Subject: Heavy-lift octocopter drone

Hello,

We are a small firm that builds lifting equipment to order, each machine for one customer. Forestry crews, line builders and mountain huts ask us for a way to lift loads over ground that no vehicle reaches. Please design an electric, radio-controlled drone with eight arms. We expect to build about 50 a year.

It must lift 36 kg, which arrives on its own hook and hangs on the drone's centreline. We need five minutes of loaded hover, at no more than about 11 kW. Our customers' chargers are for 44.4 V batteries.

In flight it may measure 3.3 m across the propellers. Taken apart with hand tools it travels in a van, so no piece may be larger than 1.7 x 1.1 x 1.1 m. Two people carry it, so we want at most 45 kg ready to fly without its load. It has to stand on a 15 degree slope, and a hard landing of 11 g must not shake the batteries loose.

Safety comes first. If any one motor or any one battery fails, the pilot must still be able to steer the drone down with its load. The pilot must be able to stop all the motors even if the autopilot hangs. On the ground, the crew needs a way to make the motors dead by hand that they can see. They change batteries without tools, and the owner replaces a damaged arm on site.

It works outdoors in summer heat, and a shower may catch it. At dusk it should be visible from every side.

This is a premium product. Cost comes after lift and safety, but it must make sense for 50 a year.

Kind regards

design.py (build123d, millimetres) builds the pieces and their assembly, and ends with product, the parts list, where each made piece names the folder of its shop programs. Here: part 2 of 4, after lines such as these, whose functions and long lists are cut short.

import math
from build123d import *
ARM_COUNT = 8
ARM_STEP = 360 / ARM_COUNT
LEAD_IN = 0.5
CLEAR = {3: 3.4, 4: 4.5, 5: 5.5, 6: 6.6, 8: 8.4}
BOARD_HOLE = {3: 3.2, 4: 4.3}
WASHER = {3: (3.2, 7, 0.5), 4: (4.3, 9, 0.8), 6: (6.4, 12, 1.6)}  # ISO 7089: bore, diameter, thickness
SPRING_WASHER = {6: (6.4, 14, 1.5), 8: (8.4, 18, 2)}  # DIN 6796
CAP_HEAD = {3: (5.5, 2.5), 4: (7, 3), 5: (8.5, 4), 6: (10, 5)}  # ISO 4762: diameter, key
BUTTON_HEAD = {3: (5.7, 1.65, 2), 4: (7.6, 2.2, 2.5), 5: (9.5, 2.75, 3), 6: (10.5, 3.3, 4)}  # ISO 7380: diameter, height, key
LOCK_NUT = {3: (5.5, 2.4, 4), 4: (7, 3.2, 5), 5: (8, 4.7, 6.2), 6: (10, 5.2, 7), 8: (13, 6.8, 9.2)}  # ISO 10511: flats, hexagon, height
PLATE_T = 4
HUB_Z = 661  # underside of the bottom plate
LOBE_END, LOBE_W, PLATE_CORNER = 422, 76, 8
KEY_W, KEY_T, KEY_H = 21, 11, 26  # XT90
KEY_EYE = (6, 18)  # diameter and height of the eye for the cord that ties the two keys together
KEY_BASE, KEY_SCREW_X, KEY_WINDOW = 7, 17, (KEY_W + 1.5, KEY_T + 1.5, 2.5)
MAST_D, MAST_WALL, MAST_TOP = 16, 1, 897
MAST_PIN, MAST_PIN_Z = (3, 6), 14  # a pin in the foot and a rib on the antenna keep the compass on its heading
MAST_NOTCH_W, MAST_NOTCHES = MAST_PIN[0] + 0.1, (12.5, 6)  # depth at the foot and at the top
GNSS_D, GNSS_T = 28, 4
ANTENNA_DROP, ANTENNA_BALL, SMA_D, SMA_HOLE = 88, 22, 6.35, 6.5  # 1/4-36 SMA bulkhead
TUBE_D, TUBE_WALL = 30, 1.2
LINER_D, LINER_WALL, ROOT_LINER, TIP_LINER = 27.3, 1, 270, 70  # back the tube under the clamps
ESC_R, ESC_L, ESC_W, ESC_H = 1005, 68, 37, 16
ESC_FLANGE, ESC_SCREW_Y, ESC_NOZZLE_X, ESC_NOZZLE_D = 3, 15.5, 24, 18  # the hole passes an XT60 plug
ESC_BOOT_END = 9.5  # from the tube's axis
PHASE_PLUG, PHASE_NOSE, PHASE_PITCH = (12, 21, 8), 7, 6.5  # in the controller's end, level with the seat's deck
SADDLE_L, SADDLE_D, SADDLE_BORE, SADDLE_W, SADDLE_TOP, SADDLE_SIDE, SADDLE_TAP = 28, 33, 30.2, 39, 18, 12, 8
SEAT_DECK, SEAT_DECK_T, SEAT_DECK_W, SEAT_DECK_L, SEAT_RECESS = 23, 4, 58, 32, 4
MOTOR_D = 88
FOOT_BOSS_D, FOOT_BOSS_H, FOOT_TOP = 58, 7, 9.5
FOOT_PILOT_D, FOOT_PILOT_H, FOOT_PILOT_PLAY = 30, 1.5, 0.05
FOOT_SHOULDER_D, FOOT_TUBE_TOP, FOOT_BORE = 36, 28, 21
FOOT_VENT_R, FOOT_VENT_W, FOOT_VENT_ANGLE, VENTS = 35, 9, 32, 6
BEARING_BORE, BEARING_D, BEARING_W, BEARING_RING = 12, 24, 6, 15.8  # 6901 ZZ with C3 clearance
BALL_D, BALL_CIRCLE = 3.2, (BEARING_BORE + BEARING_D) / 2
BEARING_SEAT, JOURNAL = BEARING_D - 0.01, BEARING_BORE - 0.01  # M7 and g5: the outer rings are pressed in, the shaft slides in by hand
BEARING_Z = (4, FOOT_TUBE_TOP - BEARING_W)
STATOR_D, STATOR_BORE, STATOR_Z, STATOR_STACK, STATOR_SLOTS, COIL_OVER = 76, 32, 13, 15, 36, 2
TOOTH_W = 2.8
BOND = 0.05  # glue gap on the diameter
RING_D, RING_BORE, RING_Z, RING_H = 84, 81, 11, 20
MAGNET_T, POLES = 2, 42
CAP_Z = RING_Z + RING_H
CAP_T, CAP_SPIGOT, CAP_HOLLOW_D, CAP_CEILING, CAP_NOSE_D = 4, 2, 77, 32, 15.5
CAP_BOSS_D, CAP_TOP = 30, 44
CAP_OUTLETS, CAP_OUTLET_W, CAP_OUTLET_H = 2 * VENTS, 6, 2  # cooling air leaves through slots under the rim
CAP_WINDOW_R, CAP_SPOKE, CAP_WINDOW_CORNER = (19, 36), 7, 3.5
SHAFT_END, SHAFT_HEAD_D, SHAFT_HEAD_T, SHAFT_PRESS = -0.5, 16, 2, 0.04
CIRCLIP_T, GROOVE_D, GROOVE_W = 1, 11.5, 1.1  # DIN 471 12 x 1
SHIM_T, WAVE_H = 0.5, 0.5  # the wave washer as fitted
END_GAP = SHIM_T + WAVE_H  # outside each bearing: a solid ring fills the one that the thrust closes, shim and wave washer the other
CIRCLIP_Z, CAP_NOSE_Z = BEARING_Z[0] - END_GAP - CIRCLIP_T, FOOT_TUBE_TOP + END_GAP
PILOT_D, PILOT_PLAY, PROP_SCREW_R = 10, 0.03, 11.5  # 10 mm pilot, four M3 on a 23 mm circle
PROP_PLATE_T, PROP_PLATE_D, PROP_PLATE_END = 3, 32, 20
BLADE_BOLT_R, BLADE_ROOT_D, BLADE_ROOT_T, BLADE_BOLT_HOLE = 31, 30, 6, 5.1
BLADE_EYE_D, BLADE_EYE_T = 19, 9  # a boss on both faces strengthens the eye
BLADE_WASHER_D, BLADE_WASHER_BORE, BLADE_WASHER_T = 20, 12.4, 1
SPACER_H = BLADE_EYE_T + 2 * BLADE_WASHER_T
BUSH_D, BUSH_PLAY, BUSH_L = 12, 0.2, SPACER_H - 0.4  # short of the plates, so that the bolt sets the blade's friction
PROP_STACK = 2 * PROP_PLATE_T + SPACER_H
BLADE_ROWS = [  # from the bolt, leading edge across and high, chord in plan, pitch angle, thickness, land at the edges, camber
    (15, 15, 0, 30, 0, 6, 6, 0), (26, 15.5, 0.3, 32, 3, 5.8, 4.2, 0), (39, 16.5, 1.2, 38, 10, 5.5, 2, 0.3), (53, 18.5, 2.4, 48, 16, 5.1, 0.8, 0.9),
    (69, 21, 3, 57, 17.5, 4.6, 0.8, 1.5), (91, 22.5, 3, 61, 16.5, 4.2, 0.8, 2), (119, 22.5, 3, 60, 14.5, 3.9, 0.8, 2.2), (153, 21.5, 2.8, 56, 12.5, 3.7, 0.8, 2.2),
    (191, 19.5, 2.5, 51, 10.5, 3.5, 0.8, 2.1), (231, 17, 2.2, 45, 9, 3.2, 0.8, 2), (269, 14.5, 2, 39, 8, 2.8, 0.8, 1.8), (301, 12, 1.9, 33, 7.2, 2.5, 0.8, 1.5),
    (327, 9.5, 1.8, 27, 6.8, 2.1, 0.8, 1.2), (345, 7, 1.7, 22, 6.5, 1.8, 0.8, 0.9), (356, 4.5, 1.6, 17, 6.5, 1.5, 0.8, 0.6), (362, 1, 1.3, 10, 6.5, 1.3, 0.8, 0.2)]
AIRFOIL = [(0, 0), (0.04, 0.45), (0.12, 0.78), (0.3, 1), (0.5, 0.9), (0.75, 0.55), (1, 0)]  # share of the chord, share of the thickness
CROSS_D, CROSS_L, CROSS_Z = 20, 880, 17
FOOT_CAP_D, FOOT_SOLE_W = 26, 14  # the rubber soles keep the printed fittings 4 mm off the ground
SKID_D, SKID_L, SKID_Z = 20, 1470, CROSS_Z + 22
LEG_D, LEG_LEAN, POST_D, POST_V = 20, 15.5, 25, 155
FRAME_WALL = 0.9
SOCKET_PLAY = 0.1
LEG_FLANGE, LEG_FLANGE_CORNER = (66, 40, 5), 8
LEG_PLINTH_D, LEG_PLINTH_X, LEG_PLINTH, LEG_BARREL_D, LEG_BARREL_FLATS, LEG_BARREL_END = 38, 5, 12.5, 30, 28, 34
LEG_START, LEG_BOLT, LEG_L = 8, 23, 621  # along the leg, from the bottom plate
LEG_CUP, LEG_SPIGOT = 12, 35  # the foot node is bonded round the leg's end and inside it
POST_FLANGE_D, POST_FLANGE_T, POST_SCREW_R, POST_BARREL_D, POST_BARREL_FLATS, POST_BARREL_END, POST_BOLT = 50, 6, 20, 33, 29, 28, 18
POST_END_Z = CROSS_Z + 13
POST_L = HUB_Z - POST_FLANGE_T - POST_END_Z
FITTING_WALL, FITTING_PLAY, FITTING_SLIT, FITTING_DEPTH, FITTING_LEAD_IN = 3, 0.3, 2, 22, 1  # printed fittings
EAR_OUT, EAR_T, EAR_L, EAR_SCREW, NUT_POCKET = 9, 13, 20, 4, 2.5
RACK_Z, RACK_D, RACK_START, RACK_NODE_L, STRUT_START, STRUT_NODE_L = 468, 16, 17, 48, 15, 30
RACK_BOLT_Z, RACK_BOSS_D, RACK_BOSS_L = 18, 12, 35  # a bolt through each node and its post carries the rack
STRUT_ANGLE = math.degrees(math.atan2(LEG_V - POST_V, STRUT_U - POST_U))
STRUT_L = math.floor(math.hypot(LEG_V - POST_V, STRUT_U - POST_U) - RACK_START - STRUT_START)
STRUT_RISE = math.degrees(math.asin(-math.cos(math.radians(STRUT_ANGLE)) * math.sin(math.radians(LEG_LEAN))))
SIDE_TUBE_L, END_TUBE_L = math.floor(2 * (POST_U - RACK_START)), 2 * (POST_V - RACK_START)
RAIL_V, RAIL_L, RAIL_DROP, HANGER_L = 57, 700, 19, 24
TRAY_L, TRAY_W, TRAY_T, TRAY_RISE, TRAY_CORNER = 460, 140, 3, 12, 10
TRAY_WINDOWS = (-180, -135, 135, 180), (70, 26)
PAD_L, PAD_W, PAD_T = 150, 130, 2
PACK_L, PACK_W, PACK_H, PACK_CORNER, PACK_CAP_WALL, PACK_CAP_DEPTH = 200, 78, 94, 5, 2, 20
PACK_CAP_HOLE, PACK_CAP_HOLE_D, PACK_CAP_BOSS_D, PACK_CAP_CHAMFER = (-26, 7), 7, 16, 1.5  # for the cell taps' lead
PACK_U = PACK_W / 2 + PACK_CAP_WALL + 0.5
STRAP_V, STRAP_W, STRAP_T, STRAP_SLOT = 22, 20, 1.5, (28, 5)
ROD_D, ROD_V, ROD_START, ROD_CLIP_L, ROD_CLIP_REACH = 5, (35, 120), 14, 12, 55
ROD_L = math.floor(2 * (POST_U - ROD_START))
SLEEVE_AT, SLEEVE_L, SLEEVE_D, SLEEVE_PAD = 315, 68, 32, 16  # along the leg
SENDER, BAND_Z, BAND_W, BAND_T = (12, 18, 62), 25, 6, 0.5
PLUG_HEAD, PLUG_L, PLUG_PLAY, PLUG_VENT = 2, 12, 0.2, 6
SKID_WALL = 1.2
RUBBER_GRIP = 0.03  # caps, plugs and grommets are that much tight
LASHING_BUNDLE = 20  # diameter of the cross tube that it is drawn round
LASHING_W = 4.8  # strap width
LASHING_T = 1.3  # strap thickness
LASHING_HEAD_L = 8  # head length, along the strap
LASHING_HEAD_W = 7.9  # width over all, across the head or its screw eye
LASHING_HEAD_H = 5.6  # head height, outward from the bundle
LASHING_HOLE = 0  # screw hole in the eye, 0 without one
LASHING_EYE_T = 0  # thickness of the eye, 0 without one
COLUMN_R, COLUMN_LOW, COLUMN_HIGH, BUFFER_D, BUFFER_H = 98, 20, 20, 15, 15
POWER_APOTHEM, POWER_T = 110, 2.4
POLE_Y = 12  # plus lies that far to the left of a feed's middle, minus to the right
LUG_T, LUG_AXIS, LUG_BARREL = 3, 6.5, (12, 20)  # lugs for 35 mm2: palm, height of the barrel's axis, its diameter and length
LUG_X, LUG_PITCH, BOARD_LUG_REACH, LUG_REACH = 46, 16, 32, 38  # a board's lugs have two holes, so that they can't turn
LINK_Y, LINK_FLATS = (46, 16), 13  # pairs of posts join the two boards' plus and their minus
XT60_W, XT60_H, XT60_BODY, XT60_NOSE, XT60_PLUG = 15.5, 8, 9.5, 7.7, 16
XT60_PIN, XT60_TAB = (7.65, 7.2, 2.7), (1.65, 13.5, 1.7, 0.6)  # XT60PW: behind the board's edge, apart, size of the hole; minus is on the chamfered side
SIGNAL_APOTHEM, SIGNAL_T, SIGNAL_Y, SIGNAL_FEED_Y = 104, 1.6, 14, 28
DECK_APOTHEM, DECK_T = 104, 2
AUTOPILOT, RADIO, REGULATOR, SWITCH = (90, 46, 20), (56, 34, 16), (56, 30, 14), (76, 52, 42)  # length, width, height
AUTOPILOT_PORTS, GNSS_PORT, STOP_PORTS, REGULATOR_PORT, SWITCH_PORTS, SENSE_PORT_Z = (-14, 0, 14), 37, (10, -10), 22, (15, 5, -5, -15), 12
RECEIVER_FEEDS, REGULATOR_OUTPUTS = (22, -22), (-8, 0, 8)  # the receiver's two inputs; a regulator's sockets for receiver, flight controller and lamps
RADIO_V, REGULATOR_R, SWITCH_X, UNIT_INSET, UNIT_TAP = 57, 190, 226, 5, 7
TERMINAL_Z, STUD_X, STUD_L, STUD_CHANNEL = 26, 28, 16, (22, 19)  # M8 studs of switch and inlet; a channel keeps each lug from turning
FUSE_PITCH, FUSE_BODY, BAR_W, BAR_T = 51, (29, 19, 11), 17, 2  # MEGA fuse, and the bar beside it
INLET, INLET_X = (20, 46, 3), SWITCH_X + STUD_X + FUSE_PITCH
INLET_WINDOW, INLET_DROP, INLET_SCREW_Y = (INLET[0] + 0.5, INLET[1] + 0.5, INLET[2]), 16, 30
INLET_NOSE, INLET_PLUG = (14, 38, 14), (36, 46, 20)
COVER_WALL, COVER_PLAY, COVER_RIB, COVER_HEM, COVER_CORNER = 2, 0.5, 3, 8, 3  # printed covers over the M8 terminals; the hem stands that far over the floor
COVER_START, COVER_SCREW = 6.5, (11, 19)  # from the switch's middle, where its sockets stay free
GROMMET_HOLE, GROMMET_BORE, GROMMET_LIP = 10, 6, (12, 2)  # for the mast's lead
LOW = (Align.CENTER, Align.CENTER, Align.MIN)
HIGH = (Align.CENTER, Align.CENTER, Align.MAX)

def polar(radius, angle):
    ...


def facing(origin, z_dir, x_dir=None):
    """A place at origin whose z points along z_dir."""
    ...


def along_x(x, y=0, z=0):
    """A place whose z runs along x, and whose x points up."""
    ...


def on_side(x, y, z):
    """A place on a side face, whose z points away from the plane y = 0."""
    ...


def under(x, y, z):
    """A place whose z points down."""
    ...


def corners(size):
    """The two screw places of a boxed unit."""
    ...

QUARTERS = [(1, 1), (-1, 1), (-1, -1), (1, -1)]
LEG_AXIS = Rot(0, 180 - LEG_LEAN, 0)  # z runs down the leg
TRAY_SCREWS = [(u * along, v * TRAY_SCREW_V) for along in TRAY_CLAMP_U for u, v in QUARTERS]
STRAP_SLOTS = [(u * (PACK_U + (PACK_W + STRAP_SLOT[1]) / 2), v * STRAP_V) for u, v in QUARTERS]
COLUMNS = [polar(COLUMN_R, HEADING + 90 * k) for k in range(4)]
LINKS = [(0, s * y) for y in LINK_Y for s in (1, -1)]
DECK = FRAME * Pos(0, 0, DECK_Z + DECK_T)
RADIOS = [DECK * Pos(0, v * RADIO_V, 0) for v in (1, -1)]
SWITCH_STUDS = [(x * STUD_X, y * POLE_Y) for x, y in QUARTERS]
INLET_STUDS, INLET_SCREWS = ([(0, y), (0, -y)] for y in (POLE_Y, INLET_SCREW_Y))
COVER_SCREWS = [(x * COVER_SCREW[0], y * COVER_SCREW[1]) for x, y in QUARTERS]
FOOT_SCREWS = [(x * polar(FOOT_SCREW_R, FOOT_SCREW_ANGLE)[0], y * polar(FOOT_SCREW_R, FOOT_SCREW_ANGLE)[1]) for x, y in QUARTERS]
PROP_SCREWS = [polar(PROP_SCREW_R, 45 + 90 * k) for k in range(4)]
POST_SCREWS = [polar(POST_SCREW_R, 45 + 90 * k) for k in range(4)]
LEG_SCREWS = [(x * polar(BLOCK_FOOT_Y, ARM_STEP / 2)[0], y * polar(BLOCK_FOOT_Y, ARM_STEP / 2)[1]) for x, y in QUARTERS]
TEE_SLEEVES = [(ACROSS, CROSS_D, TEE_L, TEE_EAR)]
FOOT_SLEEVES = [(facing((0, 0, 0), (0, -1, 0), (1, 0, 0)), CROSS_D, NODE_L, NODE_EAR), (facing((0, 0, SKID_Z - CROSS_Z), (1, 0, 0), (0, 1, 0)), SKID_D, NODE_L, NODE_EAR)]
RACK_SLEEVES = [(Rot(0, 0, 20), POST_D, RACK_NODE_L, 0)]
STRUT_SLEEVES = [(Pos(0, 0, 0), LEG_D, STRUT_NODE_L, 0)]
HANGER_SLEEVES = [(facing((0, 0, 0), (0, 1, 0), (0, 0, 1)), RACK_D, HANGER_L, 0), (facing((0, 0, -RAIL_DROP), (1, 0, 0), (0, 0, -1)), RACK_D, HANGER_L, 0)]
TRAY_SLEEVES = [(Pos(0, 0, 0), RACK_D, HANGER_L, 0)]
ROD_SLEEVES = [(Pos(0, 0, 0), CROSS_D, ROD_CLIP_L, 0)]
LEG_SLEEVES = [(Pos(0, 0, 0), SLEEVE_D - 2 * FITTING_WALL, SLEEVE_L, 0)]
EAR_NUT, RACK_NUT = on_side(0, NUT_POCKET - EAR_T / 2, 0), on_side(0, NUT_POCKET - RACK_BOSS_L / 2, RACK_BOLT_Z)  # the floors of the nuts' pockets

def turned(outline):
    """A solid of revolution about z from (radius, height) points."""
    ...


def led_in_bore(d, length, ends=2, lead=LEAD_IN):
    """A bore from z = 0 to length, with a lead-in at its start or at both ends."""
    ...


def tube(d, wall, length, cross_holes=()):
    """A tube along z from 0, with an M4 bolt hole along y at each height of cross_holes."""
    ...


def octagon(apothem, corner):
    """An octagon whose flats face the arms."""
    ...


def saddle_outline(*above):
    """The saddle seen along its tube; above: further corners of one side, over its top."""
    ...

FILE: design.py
# ================================================================ motor
FOOT_OUTSIDE = [((FOOT_PILOT_D - FOOT_PILOT_PLAY) / 2 - LEAD_IN, -FOOT_PILOT_H), ((FOOT_PILOT_D - FOOT_PILOT_PLAY) / 2, LEAD_IN - FOOT_PILOT_H), ((FOOT_PILOT_D - FOOT_PILOT_PLAY) / 2, 0),
                (FOOT_BOSS_D / 2, 0), (FOOT_BOSS_D / 2, FOOT_BOSS_H), (MOTOR_D / 2, FOOT_BOSS_H), (MOTOR_D / 2, FOOT_TOP), (FOOT_SHOULDER_D / 2, FOOT_TOP), (FOOT_SHOULDER_D / 2, STATOR_Z),
                ((STATOR_BORE - BOND) / 2, STATOR_Z), ((STATOR_BORE - BOND) / 2, FOOT_TUBE_TOP - LEAD_IN), ((STATOR_BORE - BOND) / 2 - LEAD_IN, FOOT_TUBE_TOP)]
FOOT_INSIDE = [(BEARING_SEAT / 2 + LEAD_IN, FOOT_TUBE_TOP), (BEARING_SEAT / 2, FOOT_TUBE_TOP - LEAD_IN), (BEARING_SEAT / 2, BEARING_Z[1]), (FOOT_BORE / 2, BEARING_Z[1]),
               (FOOT_BORE / 2, BEARING_Z[0] + BEARING_W), (BEARING_SEAT / 2, BEARING_Z[0] + BEARING_W), (BEARING_SEAT / 2, LEAD_IN - FOOT_PILOT_H), (BEARING_SEAT / 2 + LEAD_IN, -FOOT_PILOT_H)]


def foot_vents():
    with BuildSketch() as vents:
        for k in range(VENTS):
            with BuildLine(mode=Mode.PRIVATE) as middle:
                CenterArc((0, 0), FOOT_VENT_R, 360 / VENTS * k - FOOT_VENT_ANGLE / 2, FOOT_VENT_ANGLE)
            SlotArc(middle.edge(), FOOT_VENT_W)
    return vents.sketch


def make_motor_foot():
    body, vents = turned(FOOT_OUTSIDE + FOOT_INSIDE), foot_vents()
    with BuildPart() as foot:
        add(body)
        extrude(vents, amount=FOOT_TOP, dir=(0, 0, 1), mode=Mode.SUBTRACT)  # cooling air; the phase leads pass through one
        with Locations(*FOOT_SCREWS):
            Cylinder(4 / 2, FOOT_TOP, align=LOW, mode=Mode.SUBTRACT)
    return foot.part


CAP_OUTSIDE = [((RING_BORE - BOND) / 2 - LEAD_IN, CAP_Z - CAP_SPIGOT), ((RING_BORE - BOND) / 2, CAP_Z - CAP_SPIGOT + LEAD_IN), ((RING_BORE - BOND) / 2, CAP_Z), (MOTOR_D / 2, CAP_Z),
               (MOTOR_D / 2, CAP_Z + CAP_T - 1), (MOTOR_D / 2 - 1, CAP_Z + CAP_T), (CAP_BOSS_D / 2, CAP_Z + CAP_T), (CAP_BOSS_D / 2, CAP_TOP)]
CAP_INSIDE = [(SHAFT_HEAD_D / 2, CAP_TOP), (SHAFT_HEAD_D / 2, CAP_TOP - SHAFT_HEAD_T), (BEARING_BORE / 2 + LEAD_IN, CAP_TOP - SHAFT_HEAD_T), (BEARING_BORE / 2, CAP_TOP - SHAFT_HEAD_T - LEAD_IN), (BEARING_BORE / 2, CAP_NOSE_Z)]


def cap_windows():
    with BuildSketch() as windows:
        Circle(CAP_WINDOW_R[1])
        Circle(CAP_WINDOW_R[0], mode=Mode.SUBTRACT)
        with PolarLocations(MOTOR_D / 4, VENTS):
            Rectangle(MOTOR_D / 2, CAP_SPOKE, mode=Mode.SUBTRACT)
        fillet([v for v in windows.vertices()], CAP_WINDOW_CORNER)
    return windows.sketch


def make_rotor_cap():
    hollow = [(CAP_NOSE_D / 2, CAP_NOSE_Z), (CAP_NOSE_D / 2, CAP_CEILING), (CAP_HOLLOW_D / 2, CAP_CEILING), (CAP_HOLLOW_D / 2, CAP_Z - CAP_SPIGOT)]
    body, windows = turned(CAP_OUTSIDE + CAP_INSIDE + hollow), cap_windows()
    with BuildPart() as cap:
        add(body)
        extrude(windows, amount=CAP_TOP, dir=(0, 0, 1), mode=Mode.SUBTRACT)
        with Locations((0, 0, CAP_Z + CAP_OUTLET_H)), PolarLocations(MOTOR_D / 2, CAP_OUTLETS, 180 / CAP_OUTLETS):
            Box(MOTOR_D - sum(CAP_WINDOW_R), CAP_OUTLET_W, CAP_OUTLET_H + CAP_SPIGOT, align=HIGH, mode=Mode.SUBTRACT)
        with Locations(*PROP_SCREWS):
            Cylinder(3 / 2, CAP_TOP, align=LOW, mode=Mode.SUBTRACT)
    return cap.part


SHAFT_TOP = CAP_TOP + PROP_STACK
SHAFT_OUTSIDE = [(JOURNAL / 2 - LEAD_IN, SHAFT_END), (JOURNAL / 2, SHAFT_END + LEAD_IN), (JOURNAL / 2, CAP_NOSE_Z), ((BEARING_BORE + SHAFT_PRESS) / 2, CAP_NOSE_Z + LEAD_IN),
                 ((BEARING_BORE + SHAFT_PRESS) / 2, CAP_TOP - SHAFT_HEAD_T), (SHAFT_HEAD_D / 2 - 0.1, CAP_TOP - SHAFT_HEAD_T), (SHAFT_HEAD_D / 2 - 0.1, CAP_TOP),
                 ((PILOT_D - PILOT_PLAY) / 2, CAP_TOP), ((PILOT_D - PILOT_PLAY) / 2, SHAFT_TOP - LEAD_IN), ((PILOT_D - PILOT_PLAY) / 2 - LEAD_IN, SHAFT_TOP)]


def make_motor_shaft():
    body, groove = turned([(0, SHAFT_END), *SHAFT_OUTSIDE, (0, SHAFT_TOP)]), tube(BEARING_D, (BEARING_D - GROOVE_D) / 2, GROOVE_W)
    with BuildPart() as shaft:
        add(body)
        with Locations((0, 0, CIRCLIP_Z)):
            add(groove, mode=Mode.SUBTRACT)
    return shaft.part


def make_stator():
    yoke, coil, shoe = (25, 28), (28.5, 36, 4.4), (1.4, 5)  # radii; radii and width; thickness and width
    with BuildPart() as stator:
        with BuildSketch():
            Circle(STATOR_D / 2)
            Circle(STATOR_D / 2 - shoe[0], mode=Mode.SUBTRACT)
            with PolarLocations(STATOR_D / 2, STATOR_SLOTS, 180 / STATOR_SLOTS):
                Rectangle(4 * shoe[0], math.pi * STATOR_D / STATOR_SLOTS - shoe[1], mode=Mode.SUBTRACT)
            Circle(yoke[1])
            Circle(yoke[0], mode=Mode.SUBTRACT)
            with PolarLocations((yoke[1] + STATOR_D / 2) / 2 - 0.5, STATOR_SLOTS):
                Rectangle(STATOR_D / 2 - yoke[1], TOOTH_W)
            Circle(FOOT_SHOULDER_D / 2)
            with PolarLocations(yoke[0] / 2 + 1, VENTS):
                Rectangle(yoke[0], 3)
            Circle(STATOR_BORE / 2, mode=Mode.SUBTRACT)
        extrude(amount=STATOR_STACK)
        with BuildSketch(Plane.XY.offset(-COIL_OVER)):
            with PolarLocations((coil[0] + coil[1]) / 2, STATOR_SLOTS):
                Rectangle(coil[1] - coil[0], coil[2])
        extrude(amount=STATOR_STACK + 2 * COIL_OVER)
    return stator.part


def make_magnet_ring():
    steel = tube(RING_D, (RING_D - RING_BORE) / 2, RING_H)
    with BuildPart() as ring:
        add(steel)
        with BuildSketch(Plane.XY.offset(STATOR_Z - RING_Z)):
            with PolarLocations(RING_BORE / 2 - MAGNET_T / 2 + 0.1, POLES):
                Rectangle(MAGNET_T + 0.2, 4.8)
        extrude(amount=STATOR_STACK)
    return ring.part


def make_bearing_inner_ring():
    plain = tube(BEARING_RING, (BEARING_RING - BEARING_BORE) / 2, BEARING_W)
    with BuildPart() as ring:
        add(plain)
        with Locations((0, 0, BEARING_W / 2)):
            Torus(BALL_CIRCLE / 2, (BALL_D + 0.1) / 2, mode=Mode.SUBTRACT)  # the raceway
    return ring.part


def make_bearing_outer_ring():
    plain = tube(BEARING_D, (BEARING_D - BEARING_RING) / 2 - 0.1, BEARING_W)  # with its shields
    with BuildPart() as ring:
        add(plain)
        with Locations((0, 0, BEARING_W / 2)):
            Torus(BALL_CIRCLE / 2, BALL_D / 2)  # the row of balls
    return ring.part


def make_bearing_shim():
    return tube(CAP_NOSE_D, (CAP_NOSE_D - BEARING_BORE) / 2 - 0.1, SHIM_T)  # picked to bring the wave washer to its fitted height


def make_thrust_ring():
    return tube(CAP_NOSE_D, (CAP_NOSE_D - BEARING_BORE) / 2 - 0.1, END_GAP)  # takes the rotor's thrust straight to one inner ring


def make_wave_washer():
    return tube(BEARING_RING, (BEARING_RING - BEARING_BORE) / 2 - 0.1, WAVE_H)  # drawn flat; it pushes the rotor the way that the thrust does, so both bearings keep their preload at any power


def make_circlip():
    inner, back, lug, lug_w, gap, eye = GROOVE_D / 2, 1.8, 3.3, 3.4, 3.3, 1.7
    across = (gap + lug_w) / 2
    with BuildPart() as clip:
        with BuildSketch():
            with Locations((0, 0.2 * back)):
                Circle(inner + 0.8 * back)
            with Locations((-across, -0.6 * inner), (across, -0.6 * inner)):
                Rectangle(lug_w, inner + lug, align=(Align.CENTER, Align.MAX))
            Circle(inner + lug, mode=Mode.INTERSECT)
            Circle(inner, mode=Mode.SUBTRACT)
            Rectangle(gap, 2 * (inner + lug), align=(Align.CENTER, Align.MAX), mode=Mode.SUBTRACT)
            with Locations((0, -math.sqrt((inner + lug - eye) ** 2 - across**2))), GridLocations(2 * across, 0, 2, 1):
                Circle(eye / 2, mode=Mode.SUBTRACT)
        extrude(amount=CIRCLIP_T)
    return clip.part


# ================================================================ propeller
def make_propeller_plate():
    slant = math.degrees(math.acos((PROP_PLATE_D - PROP_PLATE_END) / 2 / BLADE_BOLT_R))
    (x0, y0), (x1, y1) = polar(PROP_PLATE_D / 2, slant), polar(PROP_PLATE_END / 2, slant)
    with BuildPart() as plate:
        with BuildSketch():
            with BuildLine():
                for s in (1, -1):
                    ThreePointArc((x0, s * y0), (0, s * PROP_PLATE_D / 2), (-x0, s * y0))
                    ThreePointArc((s * (BLADE_BOLT_R + x1), y1), (s * (BLADE_BOLT_R + PROP_PLATE_END / 2), 0), (s * (BLADE_BOLT_R + x1), -y1))
                for x, y in QUARTERS:
                    Line((x * x0, y * y0), (x * (BLADE_BOLT_R + x1), y * y1))
            make_face()
            for spots, d in (([(0, 0)], PILOT_D), (PROP_SCREWS, CLEAR[3]), ([(BLADE_BOLT_R, 0), (-BLADE_BOLT_R, 0)], BLADE_BOLT_HOLE)):
                with Locations(*spots):
                    Circle(d / 2, mode=Mode.SUBTRACT)
        extrude(amount=PROP_PLATE_T)
    return plate.part


def make_propeller_spacer():
    ring = tube(CAP_BOSS_D, (CAP_BOSS_D - PILOT_D) / 2, SPACER_H)
    with BuildPart() as spacer:
        add(ring)
        with Locations(*PROP_SCREWS):
            Cylinder(CLEAR[3] / 2, SPACER_H, align=LOW, mode=Mode.SUBTRACT)
    return spacer.part


def make_blade_washer():
    return tube(BLADE_WASHER_D, (BLADE_WASHER_D - BLADE_WASHER_BORE) / 2, BLADE_WASHER_T)  # lets the blade swing into line under the bolt's friction


def make_blade_bush():
    return tube(BUSH_D, (BUSH_D - BLADE_BOLT_HOLE) / 2, BUSH_L)  # takes the blade's 1.8 kN of pull to the bolt close to both plates


def blade_lines(row):
    """The back and the face of one blade section, as points from the leading to the trailing edge."""
    x, y, z, chord, pitch, thick, land, camber = row
    drop = chord * math.tan(math.radians(pitch))
    return [[Vector(x, y - along * chord, z - along * drop + 4 * camber * along * (1 - along) + side * land / 2 + share * full * (thick - land)) for along, full in AIRFOIL]
            for side, share in ((1, 0.85), (-1, -0.15))]


def airfoil(points):
    return Edge.make_spline(points, parameters=[along for along, _ in AIRFOIL])


def make_blade_anticlockwise():
    sections = []
    for row in BLADE_ROWS:
        back, face = blade_lines(row)
        sections.append(Face(Wire([airfoil(back), Edge.make_line(back[-1], face[-1]), airfoil(face), Edge.make_line(face[0], back[0])])))
    with BuildPart() as blade:
        loft(sections)
        with BuildSketch():
            Circle(BLADE_ROOT_D / 2)
            Rectangle(BLADE_ROWS[0][0], BLADE_ROOT_D, align=(Align.MIN, Align.CENTER))
        extrude(amount=BLADE_ROOT_T / 2, both=True)
        Cylinder(BLADE_EYE_D / 2, BLADE_EYE_T)
        Cylinder((BUSH_D + BUSH_PLAY) / 2, BLADE_EYE_T, mode=Mode.SUBTRACT)
    return blade.part


def make_blade_clockwise():
    other_hand = make_blade_anticlockwise()
    with BuildPart() as blade:
        mirror(other_hand, about=Plane.XZ)
    return blade.part


# ================================================================ landing frame
def make_leg_socket():
    bore = led_in_bore(LEG_D + SOCKET_PLAY, LEG_BARREL_END - LEG_START, ends=1)
    shoulder = Plane(LEG_AXIS).offset(LEG_PLINTH)
    with BuildPart() as socket:
        with Locations((LEG_PLINTH_X, 0, 0)):
            Cylinder(LEG_PLINTH_D / 2, LEG_BARREL_END, align=HIGH)
        split(bisect_by=shoulder, keep=Keep.BOTTOM)
        with BuildSketch():
            RectangleRounded(*LEG_FLANGE[:2], LEG_FLANGE_CORNER)
            with Locations(*LEG_SCREWS):
                Circle(CLEAR[4] / 2, mode=Mode.SUBTRACT)
        extrude(amount=-LEG_FLANGE[2])
        with BuildSketch(shoulder):
            Circle(LEG_BARREL_D / 2)
            Rectangle(LEG_BARREL_D + 1, LEG_BARREL_FLATS, mode=Mode.INTERSECT)
        extrude(amount=LEG_BARREL_END - LEG_PLINTH)
        with Locations(LEG_AXIS * under(0, 0, LEG_BARREL_END)):
            add(bore, mode=Mode.SUBTRACT)
        with Locations(LEG_AXIS * Pos(0, 0, LEG_BOLT)):
            Cylinder(CLEAR[4] / 2, 2 * LEG_BARREL_D, rotation=(90, 0, 0), mode=Mode.SUBTRACT)
    return socket.part


POST_SOCKET_OUTSIDE = [(POST_FLANGE_D / 2, 0), (POST_FLANGE_D / 2, POST_FLANGE_T), (POST_BARREL_D / 2, POST_FLANGE_T), (POST_BARREL_D / 2, POST_BARREL_END - LEAD_IN), (POST_BARREL_D / 2 - LEAD_IN, POST_BARREL_END)]
POST_SOCKET_INSIDE = [((POST_D + SOCKET_PLAY) / 2 + LEAD_IN, POST_BARREL_END), ((POST_D + SOCKET_PLAY) / 2, POST_BARREL_END - LEAD_IN), ((POST_D + SOCKET_PLAY) / 2, POST_FLANGE_T), (POST_D / 2 - 2.5, POST_FLANGE_T), (POST_D / 2 - 2.5, 0)]


def make_post_socket():
    body = turned(POST_SOCKET_OUTSIDE + POST_SOCKET_INSIDE)
    with BuildPart() as socket:
        add(body)
        with Locations((0, 0, POST_FLANGE_T)), GridLocations(0, POST_BARREL_FLATS + POST_D, 1, 2):
            Box(POST_BARREL_D, POST_D, POST_BARREL_END, align=LOW, mode=Mode.SUBTRACT)
        with Locations(*POST_SCREWS):
            Cylinder(4 / 2, POST_FLANGE_T, align=LOW, mode=Mode.SUBTRACT)
        with Locations((0, 0, POST_BOLT)):
            Cylinder(CLEAR[4] / 2, 2 * POST_BARREL_D, rotation=(90, 0, 0), mode=Mode.SUBTRACT)
    return socket.part


def make_leg():
    return tube(LEG_D, FRAME_WALL, LEG_L, [LEG_BOLT - LEG_START])


POST_HOLES = [down - POST_FLANGE_T for down in (POST_BOLT, HUB_Z - RACK_Z - RACK_BOLT_Z, HUB_Z - RACK_Z + RACK_BOLT_Z)]  # a rack node fits either way up, and covers the spare hole


def make_post():
    return tube(POST_D, FRAME_WALL, POST_L, POST_HOLES)


def make_cross_tube():
    return tube(CROSS_D, FRAME_WALL, CROSS_L)


def make_skid():
    return tube(SKID_D, SKID_WALL, SKID_L)


def make_rack_side_tube():
    return tube(RACK_D, FRAME_WALL, SIDE_TUBE_L)


def make_rack_end_tube():
    return tube(RACK_D, FRAME_WALL, END_TUBE_L)


def make_strut():
    return tube(RACK_D, FRAME_WALL, STRUT_L)


def make_rail():
    return tube(RACK_D, FRAME_WALL, RAIL_L)


def make_floor_rod():
    with BuildPart() as rod:
        Cylinder(ROD_D / 2, ROD_L, align=LOW)
    return rod.part


PLUG_SHANK = SKID_D - 2 * SKID_WALL - PLUG_PLAY
PLUG_OUTSIDE = [(PLUG_SHANK / 2 - LEAD_IN, -PLUG_L), (PLUG_SHANK / 2, 2 * LEAD_IN - PLUG_L), (PLUG_SHANK / 2, 0), (SKID_D / 2, 0), (SKID_D / 2, PLUG_HEAD)]


def make_skid_plug():
    return turned([(PLUG_VENT / 2, -PLUG_L), *PLUG_OUTSIDE, (PLUG_VENT / 2, PLUG_HEAD)])


def nut_pocket(d):
    """Holds a lock nut that stands on z = 0 against turning."""
    with BuildPart() as pocket:
        with BuildSketch():
            RegularPolygon((LOCK_NUT[d][0] + FITTING_PLAY) / 2, 6, major_radius=False)
        extrude(amount=NUT_POCKET)
    return pocket.part

def fitting(sleeves, sockets=(), pads=(), bore=None):
    """A printed fitting. sleeves: split sleeves that an M3 bolt draws shut; sockets: (place, tube, floor, mouth) along z, for bonded tubes; pads: further solids."""
    pocket = nut_pocket(3)
    sleeve_bores = [led_in_bore((bore or d) + FITTING_PLAY, length, lead=FITTING_LEAD_IN) for _, d, length, _ in sleeves]
    socket_bores = [led_in_bore(d + FITTING_PLAY, mouth - floor, ends=1, lead=FITTING_LEAD_IN) for _, d, floor, mouth in sockets]
    with BuildPart() as body:
        for place, d, length, ear in sleeves:
            with Locations(place):
                Cylinder(d / 2 + FITTING_WALL, length)
                start, end = max(ear - EAR_L / 2, -length / 2), min(ear + EAR_L / 2, length / 2)
                with Locations((0, 0, start)):
                    Box(d / 2 + FITTING_WALL + EAR_OUT, EAR_T, end - start, align=(Align.MIN, Align.CENTER, Align.MIN))
        for place, d, floor, mouth in sockets:
            with Locations(place):
                Cylinder(d / 2 + FITTING_WALL - 0.3, mouth, align=LOW)
        for pad in pads:
            add(pad)
        for (place, d, length, ear), led_in in zip(sleeves, sleeve_bores):
            with Locations(place):
                with Locations((0, 0, -length / 2)):
                    add(led_in, mode=Mode.SUBTRACT)
                Box(d / 2 + FITTING_WALL + EAR_OUT, FITTING_SLIT, length, align=(Align.MIN, Align.CENTER, Align.CENTER), mode=Mode.SUBTRACT)
                with Locations((d / 2 + FITTING_WALL + EAR_SCREW, 0, ear)):
                    Cylinder(CLEAR[3] / 2, 2 * TRAY_RISE, rotation=(90, 0, 0), mode=Mode.SUBTRACT)
                    with Locations(EAR_NUT):
                        add(pocket, mode=Mode.SUBTRACT)
        for (place, d, floor, mouth), led_in in zip(sockets, socket_bores):
            with Locations(place * under(0, 0, mouth)):
                add(led_in, mode=Mode.SUBTRACT)
    return body.part


def make_post_tee():
    floor = POST_END_Z - CROSS_Z
    return fitting(TEE_SLEEVES, [(Pos(0, 0, 2), POST_D, floor - 2, floor + FITTING_DEPTH - 2)])


def make_foot_node():
    floor, root = (HUB_Z - SKID_Z) / math.cos(math.radians(LEG_LEAN)) - LEG_START - LEG_L, 5  # along the leg, from the skid's axis
    up_the_leg, r = Pos(0, 0, SKID_Z - CROSS_Z) * Rot(0, -LEG_LEAN, 0), (LEG_D - FITTING_PLAY) / 2 - FRAME_WALL
    body = fitting(FOOT_SLEEVES, [(up_the_leg * Pos(0, 0, root), LEG_D, floor - root, floor - root + LEG_CUP)])
    spigot = turned([(0, 0), (r, 0), (r, LEG_SPIGOT - FITTING_LEAD_IN), (r - FITTING_LEAD_IN, LEG_SPIGOT), (0, LEG_SPIGOT)])
    with BuildPart() as node:
        add(body)
        with Locations(up_the_leg * Pos(0, 0, floor)):
            add(spigot)
    return node.part


def make_rack_node():
    with BuildPart() as boss:
        with Locations((0, 0, RACK_BOLT_Z)):
            Cylinder(RACK_BOSS_D / 2, RACK_BOSS_L, rotation=(90, 0, 0))
    sockets = [(Rot(0, 0, angle) * along_x(0), RACK_D, RACK_START, RACK_START + FITTING_DEPTH) for angle in (180, 270, STRUT_ANGLE)]
    body, pocket = fitting(RACK_SLEEVES, sockets, [boss.part]), nut_pocket(4)
    with BuildPart() as node:
        add(body)
        with Locations((0, 0, RACK_BOLT_Z)):
            Cylinder(CLEAR[4] / 2, RACK_BOSS_L, rotation=(90, 0, 0), mode=Mode.SUBTRACT)
        with Locations(RACK_NUT):
            add(pocket, mode=Mode.SUBTRACT)
    return node.part


def make_strut_node():
    return fitting(STRUT_SLEEVES, [(Rot(0, STRUT_RISE - 90, 0), RACK_D, STRUT_START, STRUT_START + FITTING_DEPTH)])


def make_rail_hanger():
    with BuildPart() as neck:
        Cylinder(RACK_D / 2, RAIL_DROP, align=HIGH)
    return fitting(HANGER_SLEEVES, pads=[neck.part])


def make_tray_clamp():
    with BuildPart() as pad:
        Box(RACK_D / 2 + FITTING_WALL + EAR_OUT, TRAY_RISE, HANGER_L, align=(Align.MIN, Align.MIN, Align.CENTER))
    return fitting(TRAY_SLEEVES, pads=[pad.part])


def make_rod_clip():
    return fitting(ROD_SLEEVES, [(facing((0, 0, 0), (0, 1, 0)), ROD_D, ROD_START, ROD_CLIP_REACH)])


def make_leg_sleeve():
    with BuildPart() as pad:
        Box(SLEEVE_PAD, SENDER[1], SLEEVE_L, align=(Align.MAX, Align.CENTER, Align.CENTER))
    return fitting(LEG_SLEEVES, pads=[pad.part], bore=LEG_D)


def make_battery_tray():
    with BuildPart() as tray:
        with BuildSketch():
            RectangleRounded(TRAY_L, TRAY_W, TRAY_CORNER)
            with Locations(*[(u, 0) for u in TRAY_WINDOWS[0]]):
                SlotOverall(*TRAY_WINDOWS[1], rotation=90, mode=Mode.SUBTRACT)
            with Locations(*STRAP_SLOTS):
                SlotOverall(*STRAP_SLOT, rotation=90, mode=Mode.SUBTRACT)
            with Locations(*TRAY_SCREWS):
                Circle(CLEAR[3] / 2, mode=Mode.SUBTRACT)
        extrude(amount=TRAY_T)
    return tray.part


def make_grip_pad():
    with BuildPart() as pad:
        with BuildSketch():
            RectangleRounded(PAD_L, PAD_W, TRAY_CORNER)
        extrude(amount=PAD_T)
    return pad.part


def make_pack_cap():
    with BuildPart() as cap:
        with BuildSketch(Plane.XY.offset(-PACK_CAP_DEPTH)):
            RectangleRounded(PACK_W + 2 * PACK_CAP_WALL, PACK_H + 2 * PACK_CAP_WALL, PACK_CORNER + PACK_CAP_WALL)
        extrude(amount=PACK_CAP_DEPTH + 2 * PACK_CAP_WALL)
        chamfer(cap.faces().sort_by(Axis.Z)[-1].edges(), PACK_CAP_CHAMFER)
        with BuildSketch():
            RectangleRounded(PACK_W + FITTING_PLAY, PACK_H + FITTING_PLAY, PACK_CORNER)
        extrude(amount=-PACK_CAP_DEPTH, mode=Mode.SUBTRACT)
        with BuildSketch(Plane.XY.offset(PACK_CAP_WALL)):  # a sunk field inside a bumper rim
            RectangleRounded(PACK_W - 4 * PACK_CAP_WALL, PACK_H - 4 * PACK_CAP_WALL, PACK_CORNER)
            with Locations(PACK_CAP_HOLE):
                Circle(PACK_CAP_BOSS_D / 2, mode=Mode.SUBTRACT)
        extrude(amount=PACK_CAP_WALL, mode=Mode.SUBTRACT)
        with Locations(PACK_CAP_HOLE):
            Cylinder(PACK_CAP_HOLE_D / 2, 2 * PACK_CAP_WALL, align=LOW, mode=Mode.SUBTRACT)
    return cap.part


# ================================================================ boards and deck
def column_plate(apothem, thickness, hole, more=()):
    """An octagonal plate on the four columns; more: further (spots, diameter)."""
    outline = octagon(apothem, PLATE_CORNER)
    with BuildPart() as plate:
        with BuildSketch():
            add(outline)
            for spots, d in ((COLUMNS, hole), *more):
                with Locations(*spots):
                    Circle(d / 2, mode=Mode.SUBTRACT)
        extrude(amount=thickness)
    return plate.part


def make_power_board():
    blank = column_plate(POWER_APOTHEM, POWER_T, BOARD_HOLE[4], [([(x, y) for x in (LUG_X, LUG_X - LUG_PITCH) for y in (POLE_Y, -POLE_Y)] + LINKS, WASHER[6][0])])
    with BuildPart() as board:
        add(blank)
        with BuildSketch(), PolarLocations(POWER_APOTHEM, ARM_COUNT, ARM_STEP / 2):
            with Locations((-XT60_PIN[0], 0)), GridLocations(0, XT60_PIN[1], 1, 2):
                Circle(XT60_PIN[2] / 2)
            with Locations((-XT60_TAB[0], 0)), GridLocations(0, XT60_TAB[1], 1, 2):
                SlotOverall(*XT60_TAB[2:])
        extrude(amount=POWER_T, mode=Mode.SUBTRACT)
    return board.part


def make_minus_bar():
    with BuildPart() as bar:
        with BuildSketch():
            SlotCenterToCenter(FUSE_PITCH, BAR_W)
            with GridLocations(FUSE_PITCH, 0, 2, 1):
                Circle(CLEAR[8] / 2, mode=Mode.SUBTRACT)
        extrude(amount=BAR_T)
    return bar.part


COVER_TOP = SWITCH[2] + 2 * COVER_WALL


def terminal_cover(reach, rib, cables=()):
    """A hood that is screwed to the switch's top and reaches along x over one end of it. rib: from and to, between the poles; cables: where they leave through its end."""
    width, roof = SWITCH[1] + 2 * COVER_PLAY, COVER_TOP - COVER_WALL
    from_start = (Align.MIN, Align.CENTER, Align.MIN)
    with BuildPart() as cover:
        with Locations((COVER_START, 0, COVER_HEM)):
            Box(reach + COVER_WALL - COVER_START, width + 2 * COVER_WALL, COVER_TOP - COVER_HEM, align=from_start)
        fillet(cover.edges().filter_by(Axis.Z).group_by(Axis.X)[-1], COVER_CORNER)
        chamfer(cover.faces().sort_by(Axis.Z)[-1].edges(), LEAD_IN)
        Box(reach, width, SWITCH[2], align=from_start, mode=Mode.SUBTRACT)
        with Locations((2 * COVER_SCREW[0] - COVER_START, 0, 0)):
            Box(reach - 2 * COVER_SCREW[0] + COVER_START, width, roof, align=from_start, mode=Mode.SUBTRACT)  # over the studs
        with Locations((rib[0], 0, COVER_HEM)):
            Box(rib[1] - rib[0], COVER_RIB, roof - COVER_HEM, align=from_start)
        with Locations(*[(x, y, SWITCH[2]) for x, y in COVER_SCREWS if x > 0]):
            Cylinder(CLEAR[3] / 2, COVER_TOP, align=LOW, mode=Mode.SUBTRACT)
        for y in cables:
            with BuildSketch(Plane.YZ.offset(reach)), Locations((y, 0)):
                SlotCenterToCenter(2 * (TERMINAL_Z + LUG_AXIS), LUG_BARREL[0] + COVER_PLAY, rotation=90)
            extrude(amount=COVER_WALL, mode=Mode.SUBTRACT)
    return cover.part


def make_fuse_cover():
    inlet = INLET_X - SWITCH_X
    return terminal_cover(inlet + INLET[0] / 2 + COVER_PLAY, (SWITCH[0] / 2 + COVER_PLAY, inlet - INLET[0] / 2 - COVER_PLAY))


def make_lug_cover():
    reach = STUD_X + LUG_REACH + COVER_WALL
    return terminal_cover(reach, (SWITCH[0] / 2 + COVER_PLAY, reach), (POLE_Y, -POLE_Y))


def make_signal_hub():
    return column_plate(SIGNAL_APOTHEM, SIGNAL_T, BOARD_HOLE[4])


def make_avionics_deck():
    places = [unit * Pos(*spot) for unit, size in ((DECK, AUTOPILOT), (RADIOS[0], RADIO), (RADIOS[1], RADIO)) for spot in corners(size)]
    return column_plate(DECK_APOTHEM, DECK_T, CLEAR[4], [([(place.position.X, place.position.Y) for place in places], CLEAR[3])])


# ================================================================ bought parts
def screw(d, length, head, key):
    """A screw whose head has the outline head; the shank points down."""
    top, tip = head[-1][1], 0.12 * d
    body = turned([(0, -length), (d / 2 - tip, -length), (d / 2, tip - length), (d / 2, 0), *head, (0, top)])
    with BuildPart() as fastener:
        add(body)
        with BuildSketch(Plane.XY.offset(top)):
            RegularPolygon(key / 2, 6, major_radius=False)
        extrude(amount=-0.55 * top, mode=Mode.SUBTRACT)
    return fastener.part


def make_cap_screw(d, length):
    across, key = CAP_HEAD[d]
    return screw(d, length, [(across / 2, 0), (across / 2, 0.9 * d), (0.45 * across, d)], key)


def make_button_screw(d, length):
    across, high, key = BUTTON_HEAD[d]
    return screw(d, length, [(across / 2, 0), (across / 2, 0.15 * high), (0.42 * across, 0.55 * high), (0.22 * across, high)], key)


def nut(d, flats, height, collar=0):
    with BuildPart() as body:
        with BuildSketch():
            RegularPolygon(flats / 2, 6, major_radius=False)
        extrude(amount=height)
        if collar:
            Cylinder(0.45 * flats, collar, align=LOW)
        Cylinder(d / 2, height + collar, align=LOW, mode=Mode.SUBTRACT)
    return body.part


def make_lock_nut(d):
    return nut(d, *LOCK_NUT[d])


def make_washer(d, sizes=WASHER):
    bore, across, thickness = sizes[d]
    return tube(across, (across - bore) / 2, thickness)


def make_spring_washer(d):
    return make_washer(d, SPRING_WASHER)  # drawn flat; keeps a lug pressed as the joint settles


def make_mast_pin():
    r, length, tip = MAST_PIN[0] / 2, MAST_PIN[1], 0.3
    return turned([(0, 0), (r - tip, 0), (r, tip), (r, length - tip), (r - tip, length), (0, length)])


def make_antenna_nut():
    return nut(SMA_D, 8, 2)


def make_thumb_screw():
    return turned([(0, -6), (1.5, -6), (1.5, 0), (3, 0), (3, 5), (6, 5), (6, 7.5), (0, 7.5)])


def make_low_standoff():
    return nut(4, 7, COLUMN_LOW)


def make_high_standoff():
    with BuildPart() as standoff:
        with BuildSketch():
            RegularPolygon(7 / 2, 6, major_radius=False)
        extrude(amount=COLUMN_HIGH)
        Cylinder(4 / 2, 8, align=HIGH)
        with Locations((0, 0, COLUMN_HIGH)):
            Cylinder(4 / 2, 10, align=HIGH, mode=Mode.SUBTRACT)
    return standoff.part


def make_link_post():
    return nut(6, LINK_FLATS, COLUMN_HIGH)


def make_rubber_mount():
    r = BUFFER_D / 2
    return turned([(0, -10), (2, -10), (2, 0), (r, 0), (r, 1.5), (r - 1, BUFFER_H / 2), (r, BUFFER_H - 1.5), (r, BUFFER_H), (2, BUFFER_H), (2, BUFFER_H - 5), (0, BUFFER_H - 5)])


def boxed_unit(size, ribs=0, sockets=()):
    """An electronic unit with two M3 holes underneath, cooling ribs on top, and sockets at the given places."""
    with BuildPart() as unit:
        with BuildSketch():
            RectangleRounded(*size[:2], 3)
        extrude(amount=size[2])
        chamfer(unit.faces().sort_by(Axis.Z)[-1].edges(), 1)
        if ribs:
            with Locations((0, 0, size[2])), GridLocations(4, 0, ribs, 1):
                Box(2, size[1] / 2, 3, align=HIGH, mode=Mode.SUBTRACT)
        for place in sockets:
            with Locations(place):
                Box(9, 5, 4)
        with Locations(*corners(size)):
            Cylinder(3 / 2, UNIT_TAP, align=LOW, mode=Mode.SUBTRACT)
    return unit.part


def make_flight_controller():
    length, width, height = AUTOPILOT
    ends = [facing((s * length / 2, y, height / 2), (s, 0, 0), (0, 1, 0)) for s in (1, -1) for y in AUTOPILOT_PORTS]
    return boxed_unit(AUTOPILOT, sockets=[*ends, *[on_side(x, s * width / 2, RADIO[2] / 2) for x, s in ((0, 1), (0, -1), (GNSS_PORT, 1))]])


def make_radio(outputs=(0,), feeds=()):
    sides = [on_side(x, RADIO[1] / 2, RADIO[2] / 2) for x in outputs] + [on_side(0, -RADIO[1] / 2, RADIO[2] / 2)]
    return boxed_unit(RADIO, ribs=9, sockets=sides + [Pos(x, 0, RADIO[2]) * Rot(0, 0, 90) for x in feeds])


def make_regulator():
    return boxed_unit(REGULATOR, ribs=7, sockets=[Pos(REGULATOR_PORT, 0, REGULATOR[2]) * Rot(0, 0, 90), *[Pos(-REGULATOR_PORT, y, REGULATOR[2]) for y in REGULATOR_OUTPUTS]])


def make_main_switch():
    case = boxed_unit(SWITCH, sockets=[*[Pos(0, y, SWITCH[2]) for y in SWITCH_PORTS], on_side(0, SWITCH[1] / 2, SENSE_PORT_Z)])
    with BuildPart() as switch:
        add(case)
        with Locations(*[(x, y, SWITCH[2]) for x, y in COVER_SCREWS]):
            Cylinder(3 / 2, UNIT_TAP, align=HIGH, mode=Mode.SUBTRACT)
        with Locations((0, 0, TERMINAL_Z)):
            with GridLocations(SWITCH[0] - STUD_CHANNEL[0], 2 * POLE_Y, 2, 2):
                Box(*STUD_CHANNEL, STUD_L, align=LOW, mode=Mode.SUBTRACT)
            with Locations(*SWITCH_STUDS):
                Cylinder(8 / 2, STUD_L, align=LOW)
    return switch.part


def make_main_fuse():
    link = make_minus_bar()  # its blade has the bar's outline
    with BuildPart() as fuse:
        add(link)
        with Locations((0, 0, BAR_T / 2)):
            Box(*FUSE_BODY)
    return fuse.part


def make_mast_grommet():
    bore, waist, lip, t = GROMMET_BORE / 2, GROMMET_HOLE / 2, GROMMET_LIP[0] / 2, GROMMET_LIP[1]
    half = [(bore, t), (lip - 1, t), (lip, t - 1), (lip, 0), (waist, 0)]
    return turned([(r, PLATE_T + z) for r, z in half] + [(r, -z) for r, z in half[::-1]])


def make_phase_plug():
    length, width, height = PHASE_PLUG
    with BuildPart() as plug:
        Box(length, width, height, align=(Align.MIN, Align.CENTER, Align.CENTER))
        with BuildSketch(Plane.YZ) as nose:
            Rectangle(width - 2, height - 2)
            chamfer(nose.vertices().group_by(Axis.X)[0], 2)  # the key
        extrude(amount=-PHASE_NOSE)
    return plug.part


def make_speed_controller():
    plug = make_phase_plug()
    with BuildPart() as case:
        with BuildSketch():
            RectangleRounded(ESC_L, ESC_W, 3)
        extrude(amount=ESC_H)
        with Locations((0, 0, ESC_H)), GridLocations(0, 4, 1, 8):
            Box(ESC_L - 8, 2, 4, align=HIGH, mode=Mode.SUBTRACT)  # between the fins
        with Locations((0, 0, ESC_FLANGE)), GridLocations(0, 2 * ESC_SCREW_Y + 4, 1, 2):
            Box(8, 11, ESC_H, align=LOW, mode=Mode.SUBTRACT)
        with GridLocations(0, 2 * ESC_SCREW_Y, 1, 2):
            Cylinder(CLEAR[3] / 2, ESC_FLANGE, align=LOW, mode=Mode.SUBTRACT)
        with Locations((ESC_NOZZLE_X, 0, 0)):
            Cylinder(ESC_NOZZLE_D / 2 - 0.1, SADDLE_TOP - ESC_BOOT_END, align=HIGH)  # rubber boot of the leads; in the tube's hole it places the saddle while its glue sets
        with Locations((ESC_L / 2, 0, SEAT_DECK - SADDLE_TOP)):
            add(plug, mode=Mode.SUBTRACT)
    return case.part


def make_outlet_socket():
    with BuildPart() as socket:
        Box(XT60_BODY, XT60_W, XT60_H, align=(Align.MAX, Align.CENTER, Align.MIN))
        with BuildSketch(Plane.YZ) as nose:
            with Locations((0, XT60_H / 2)):
                Rectangle(XT60_W - 2, XT60_H - 2)
            chamfer(nose.vertices().group_by(Axis.X)[0], 2)  # the key
        extrude(amount=XT60_NOSE)
        with Locations((-XT60_PIN[0], 0, 0)), GridLocations(0, XT60_PIN[1], 1, 2):
            Cylinder(XT60_PIN[2] / 2 - 0.1, POWER_T + 0.5, align=HIGH)
    return socket.part


def make_outlet_plug():
    socket = make_outlet_socket()
    with BuildPart() as plug:
        Box(XT60_PLUG, XT60_W, XT60_H, align=(Align.MIN, Align.CENTER, Align.MIN))
        add(socket, mode=Mode.SUBTRACT)
    return plug.part


def crimp_lug(d, width, holes, reach):
    """A tubular lug with holes along x, whose barrel ends at x = reach."""
    across, barrel = LUG_BARREL
    with BuildPart() as lug:
        with BuildSketch():
            with Locations(((min(holes) + reach - barrel) / 2, 0)):
                SlotCenterToCenter(reach - barrel - min(holes), width)
            with Locations(*[(x, 0) for x in holes]):
                Circle(d / 2, mode=Mode.SUBTRACT)
        extrude(amount=LUG_T)
        with Locations(along_x(reach, 0, LUG_AXIS)):
            Cylinder(across / 2, barrel, align=HIGH)
    return lug.part


def make_cable_lug():
    return crimp_lug(CLEAR[8], BAR_W, [0], LUG_REACH)


def make_board_lug():
    return crimp_lug(WASHER[6][0], 15, [0, -LUG_PITCH], BOARD_LUG_REACH)


def make_inlet_plug():
    with BuildPart() as plug:
        with Locations((INLET[0] / 2, 0, 0)):
            Box(*INLET_PLUG, align=(Align.MAX, Align.CENTER, Align.MAX))
        fillet(plug.edges().filter_by(Axis.Z), INLET[2])
        with BuildSketch() as nose:
            Rectangle(*INLET_NOSE[:2])
            chamfer(nose.vertices().group_by(Axis.Y)[0], 4)  # the key
        extrude(amount=INLET_NOSE[2])
    return plug.part


def make_inlet_socket():
    plug, mouth = make_inlet_plug(), -PLATE_T - INLET_DROP
    with BuildPart() as socket:
        with BuildSketch(Plane.XY.offset(mouth)):
            RectangleRounded(*INLET)
        extrude(amount=TERMINAL_Z - mouth)
        with BuildSketch():
            SlotCenterToCenter(2 * INLET_SCREW_Y, 12, rotation=90)
            with Locations(*INLET_SCREWS):
                Circle(3 / 2, mode=Mode.SUBTRACT)
        extrude(amount=UNIT_TAP)
        with Locations((0, 0, TERMINAL_Z)):
            Box(INLET[0], 2 * POLE_Y - STUD_CHANNEL[1], STUD_L, align=LOW)  # barrier between the poles
            with Locations(*INLET_STUDS):
                Cylinder(8 / 2, STUD_L, align=LOW)
        with Locations((0, 0, mouth)):
            add(plug, mode=Mode.SUBTRACT)
    return socket.part


def make_key_socket():
    with BuildPart() as socket:
        with BuildSketch(Plane.XY.offset(-PLATE_T - 14)):
            RectangleRounded(KEY_W + 1, KEY_T + 1, 2.5)
        extrude(amount=PLATE_T + 14 + KEY_BASE)
        with BuildSketch(Plane.XY.offset(-PLATE_T)):
            SlotCenterToCenter(2 * KEY_SCREW_X, KEY_T - 2)
            with GridLocations(2 * KEY_SCREW_X, 0, 2, 1):
                Circle(3 / 2, mode=Mode.SUBTRACT)
        extrude(amount=-5)
        with Locations((0, 0, KEY_BASE)):
            Box(KEY_W - 3, KEY_T - 3, 11, align=HIGH, mode=Mode.SUBTRACT)
    return socket.part


def make_loop_key():
    with BuildPart() as key:
        with BuildSketch():
            RectangleRounded(KEY_W, KEY_T, 2.5)
        extrude(amount=KEY_H)
        fillet(key.faces().sort_by(Axis.Z)[-1].edges(), 2)
        Box(KEY_W - 3, KEY_T - 3, 10, align=HIGH)
        with Locations((0, 0, KEY_EYE[1])):
            Cylinder(KEY_EYE[0] / 2, 2 * KEY_T, rotation=(90, 0, 0), mode=Mode.SUBTRACT)
    return key.part


def make_gnss_antenna():
    r = MAST_D / 2 - MAST_WALL - PLUG_PLAY / 2
    body = turned([(0, -12), (r, -12), (r, 0), (GNSS_D / 2 - 2, 0), (GNSS_D / 2, 2), (GNSS_D / 2, GNSS_T), (0, GNSS_T)])
    with BuildPart() as antenna:
        add(body)
        Box(MAST_PIN[0], MAST_D / 2, MAST_NOTCHES[1] - 2, align=(Align.CENTER, Align.MIN, Align.MAX))  # the rib
    return antenna.part


def make_antenna():
    stalk = turned([(0, PLATE_T + 6), (SMA_D / 2, PLATE_T + 6), (SMA_D / 2, 0), (4.5, 0), (4.5, -10), (2, -14), (2, 18 - ANTENNA_DROP), (6, 8 - ANTENNA_DROP), (0, 8 - ANTENNA_DROP)])
    with BuildPart() as antenna:
        add(stalk)
        with Locations((0, 0, -ANTENNA_DROP)):
            Sphere(ANTENNA_BALL / 2)
    return antenna.part


def make_battery_pack():
    with BuildPart() as pack:
        with BuildSketch(Plane.XZ):
            RectangleRounded(PACK_W, PACK_H, PACK_CORNER, align=(Align.CENTER, Align.MIN))
        extrude(amount=PACK_L / 2, both=True)
    return pack.part


def make_pack_strap():
    width, height = 2 * PACK_U + PACK_W, PACK_H + PAD_T + TRAY_T
    with BuildSketch(Plane.XZ) as inside:
        Rectangle(width, height, align=(Align.CENTER, Align.MIN))
        fillet(inside.vertices().group_by(Axis.Y)[-1], PACK_CORNER)
    with BuildPart() as strap:
        with BuildSketch(Plane.XZ):
            add(inside.sketch_local)
            offset(amount=STRAP_T)
        extrude(amount=STRAP_W / 2, both=True)
        with Locations((-PACK_U, 0, height)):
            Box(24, STRAP_W + 4, 7, align=LOW)  # cam buckle
        extrude(inside.sketch, amount=STRAP_W, both=True, mode=Mode.SUBTRACT)
    return strap.part


def make_tube_cap():
    r, outer, depth = CROSS_D / 2 * (1 - RUBBER_GRIP), FOOT_CAP_D / 2, 20
    body = turned([(0, 0), (r, 0), (r, -depth), (outer, -depth), (outer, 1.5), (outer - 1.5, 3), (0, 3)])
    with BuildPart() as cap:
        add(body)
        with BuildSketch() as sole:
            Rectangle(CROSS_Z, FOOT_SOLE_W, align=(Align.MAX, Align.CENTER))
            fillet(sole.vertices().group_by(Axis.X)[0], 3)
            Circle(r + 1, mode=Mode.SUBTRACT)
        extrude(amount=-depth)
    return cap.part


def make_rail_plug():
    r = (RACK_D / 2 - FRAME_WALL) * (1 + RUBBER_GRIP)
    return turned([(0, -10), (r - 1, -10), (r, -8), (r, 0), (RACK_D / 2, 0), (RACK_D / 2, 1.5), (RACK_D / 2 - 1.5, 3), (0, 3)])


def make_tube_grommet():
    r, bore = (LINER_D / 2 - LINER_WALL) * (1 + RUBBER_GRIP), 11.5
    return turned([(bore, 8), (r - 0.8, 8), (r, 6), (r, 0), (TUBE_D / 2 - 0.5, 0), (TUBE_D / 2 - 0.5, -2), (bore + 1, -2), (bore, -1)])


def make_lashing_tie():
    r = LASHING_BUNDLE / 2
    with BuildPart() as tie:
        with Locations((-r - LASHING_T / 2, 0, -r - LASHING_HEAD_H / 2)):
            Box(LASHING_HEAD_L, LASHING_HEAD_W, LASHING_HEAD_H)
            fillet(tie.edges().filter_by(Axis.Z), LASHING_HEAD_L / 5)
            fillet(tie.faces().sort_by(Axis.Z)[0].edges(), LASHING_T / 3)
            Box(LASHING_T * 2, LASHING_W + 0.6, LASHING_HEAD_H, mode=Mode.SUBTRACT)  # the slot for the tail
            Box(LASHING_T, LASHING_W, LASHING_HEAD_H)  # the tail, cut flush
        with BuildSketch(Plane.XZ):  # the strap leaves the head sideways and comes back down into it
            Circle(r + LASHING_T)
            with Locations((-(r + LASHING_T) / 2, -(r + LASHING_T) / 2)):
                Rectangle(r + LASHING_T, r + LASHING_T)
            Circle(r, mode=Mode.SUBTRACT)
            with Locations((-r / 2, -r / 2)):
                Rectangle(r, r, mode=Mode.SUBTRACT)
        extrude(amount=LASHING_W / 2, both=True)
        if LASHING_HOLE:  # the screw eye below the head, its back flush with the head's side, so that the tail runs along the wall
            with BuildSketch(Plane((-r - LASHING_T / 2 - LASHING_HEAD_L / 2, 0, -r - LASHING_HEAD_H - LASHING_HOLE), (0, 1, 0), (1, 0, 0))):
                Circle(LASHING_HOLE)
                with Locations((0, LASHING_HOLE / 2 + 0.5)):
                    Rectangle(1.4 * LASHING_HOLE, LASHING_HOLE + 1)
                Circle(LASHING_HOLE / 2, mode=Mode.SUBTRACT)
            extrude(amount=LASHING_EYE_T)
    return tie.part


def make_controller_tie():
    inside = saddle_outline((ESC_W / 2, SADDLE_TOP + ESC_H))
    with BuildPart() as tie:
        with Locations((0, SADDLE_W / 2, SADDLE_TOP - SADDLE_SIDE / 2)):
            Box(LASHING_HEAD_W, LASHING_HEAD_H, LASHING_HEAD_L, align=(Align.CENTER, Align.MIN, Align.CENTER))
        fillet(tie.edges().filter_by(Axis.Y), LASHING_HEAD_L / 5)
        with BuildSketch(Plane.YZ):
            add(inside)
            offset(amount=LASHING_T)
            add(inside, mode=Mode.SUBTRACT)
        extrude(amount=LASHING_W / 2, both=True)
    return tie.part
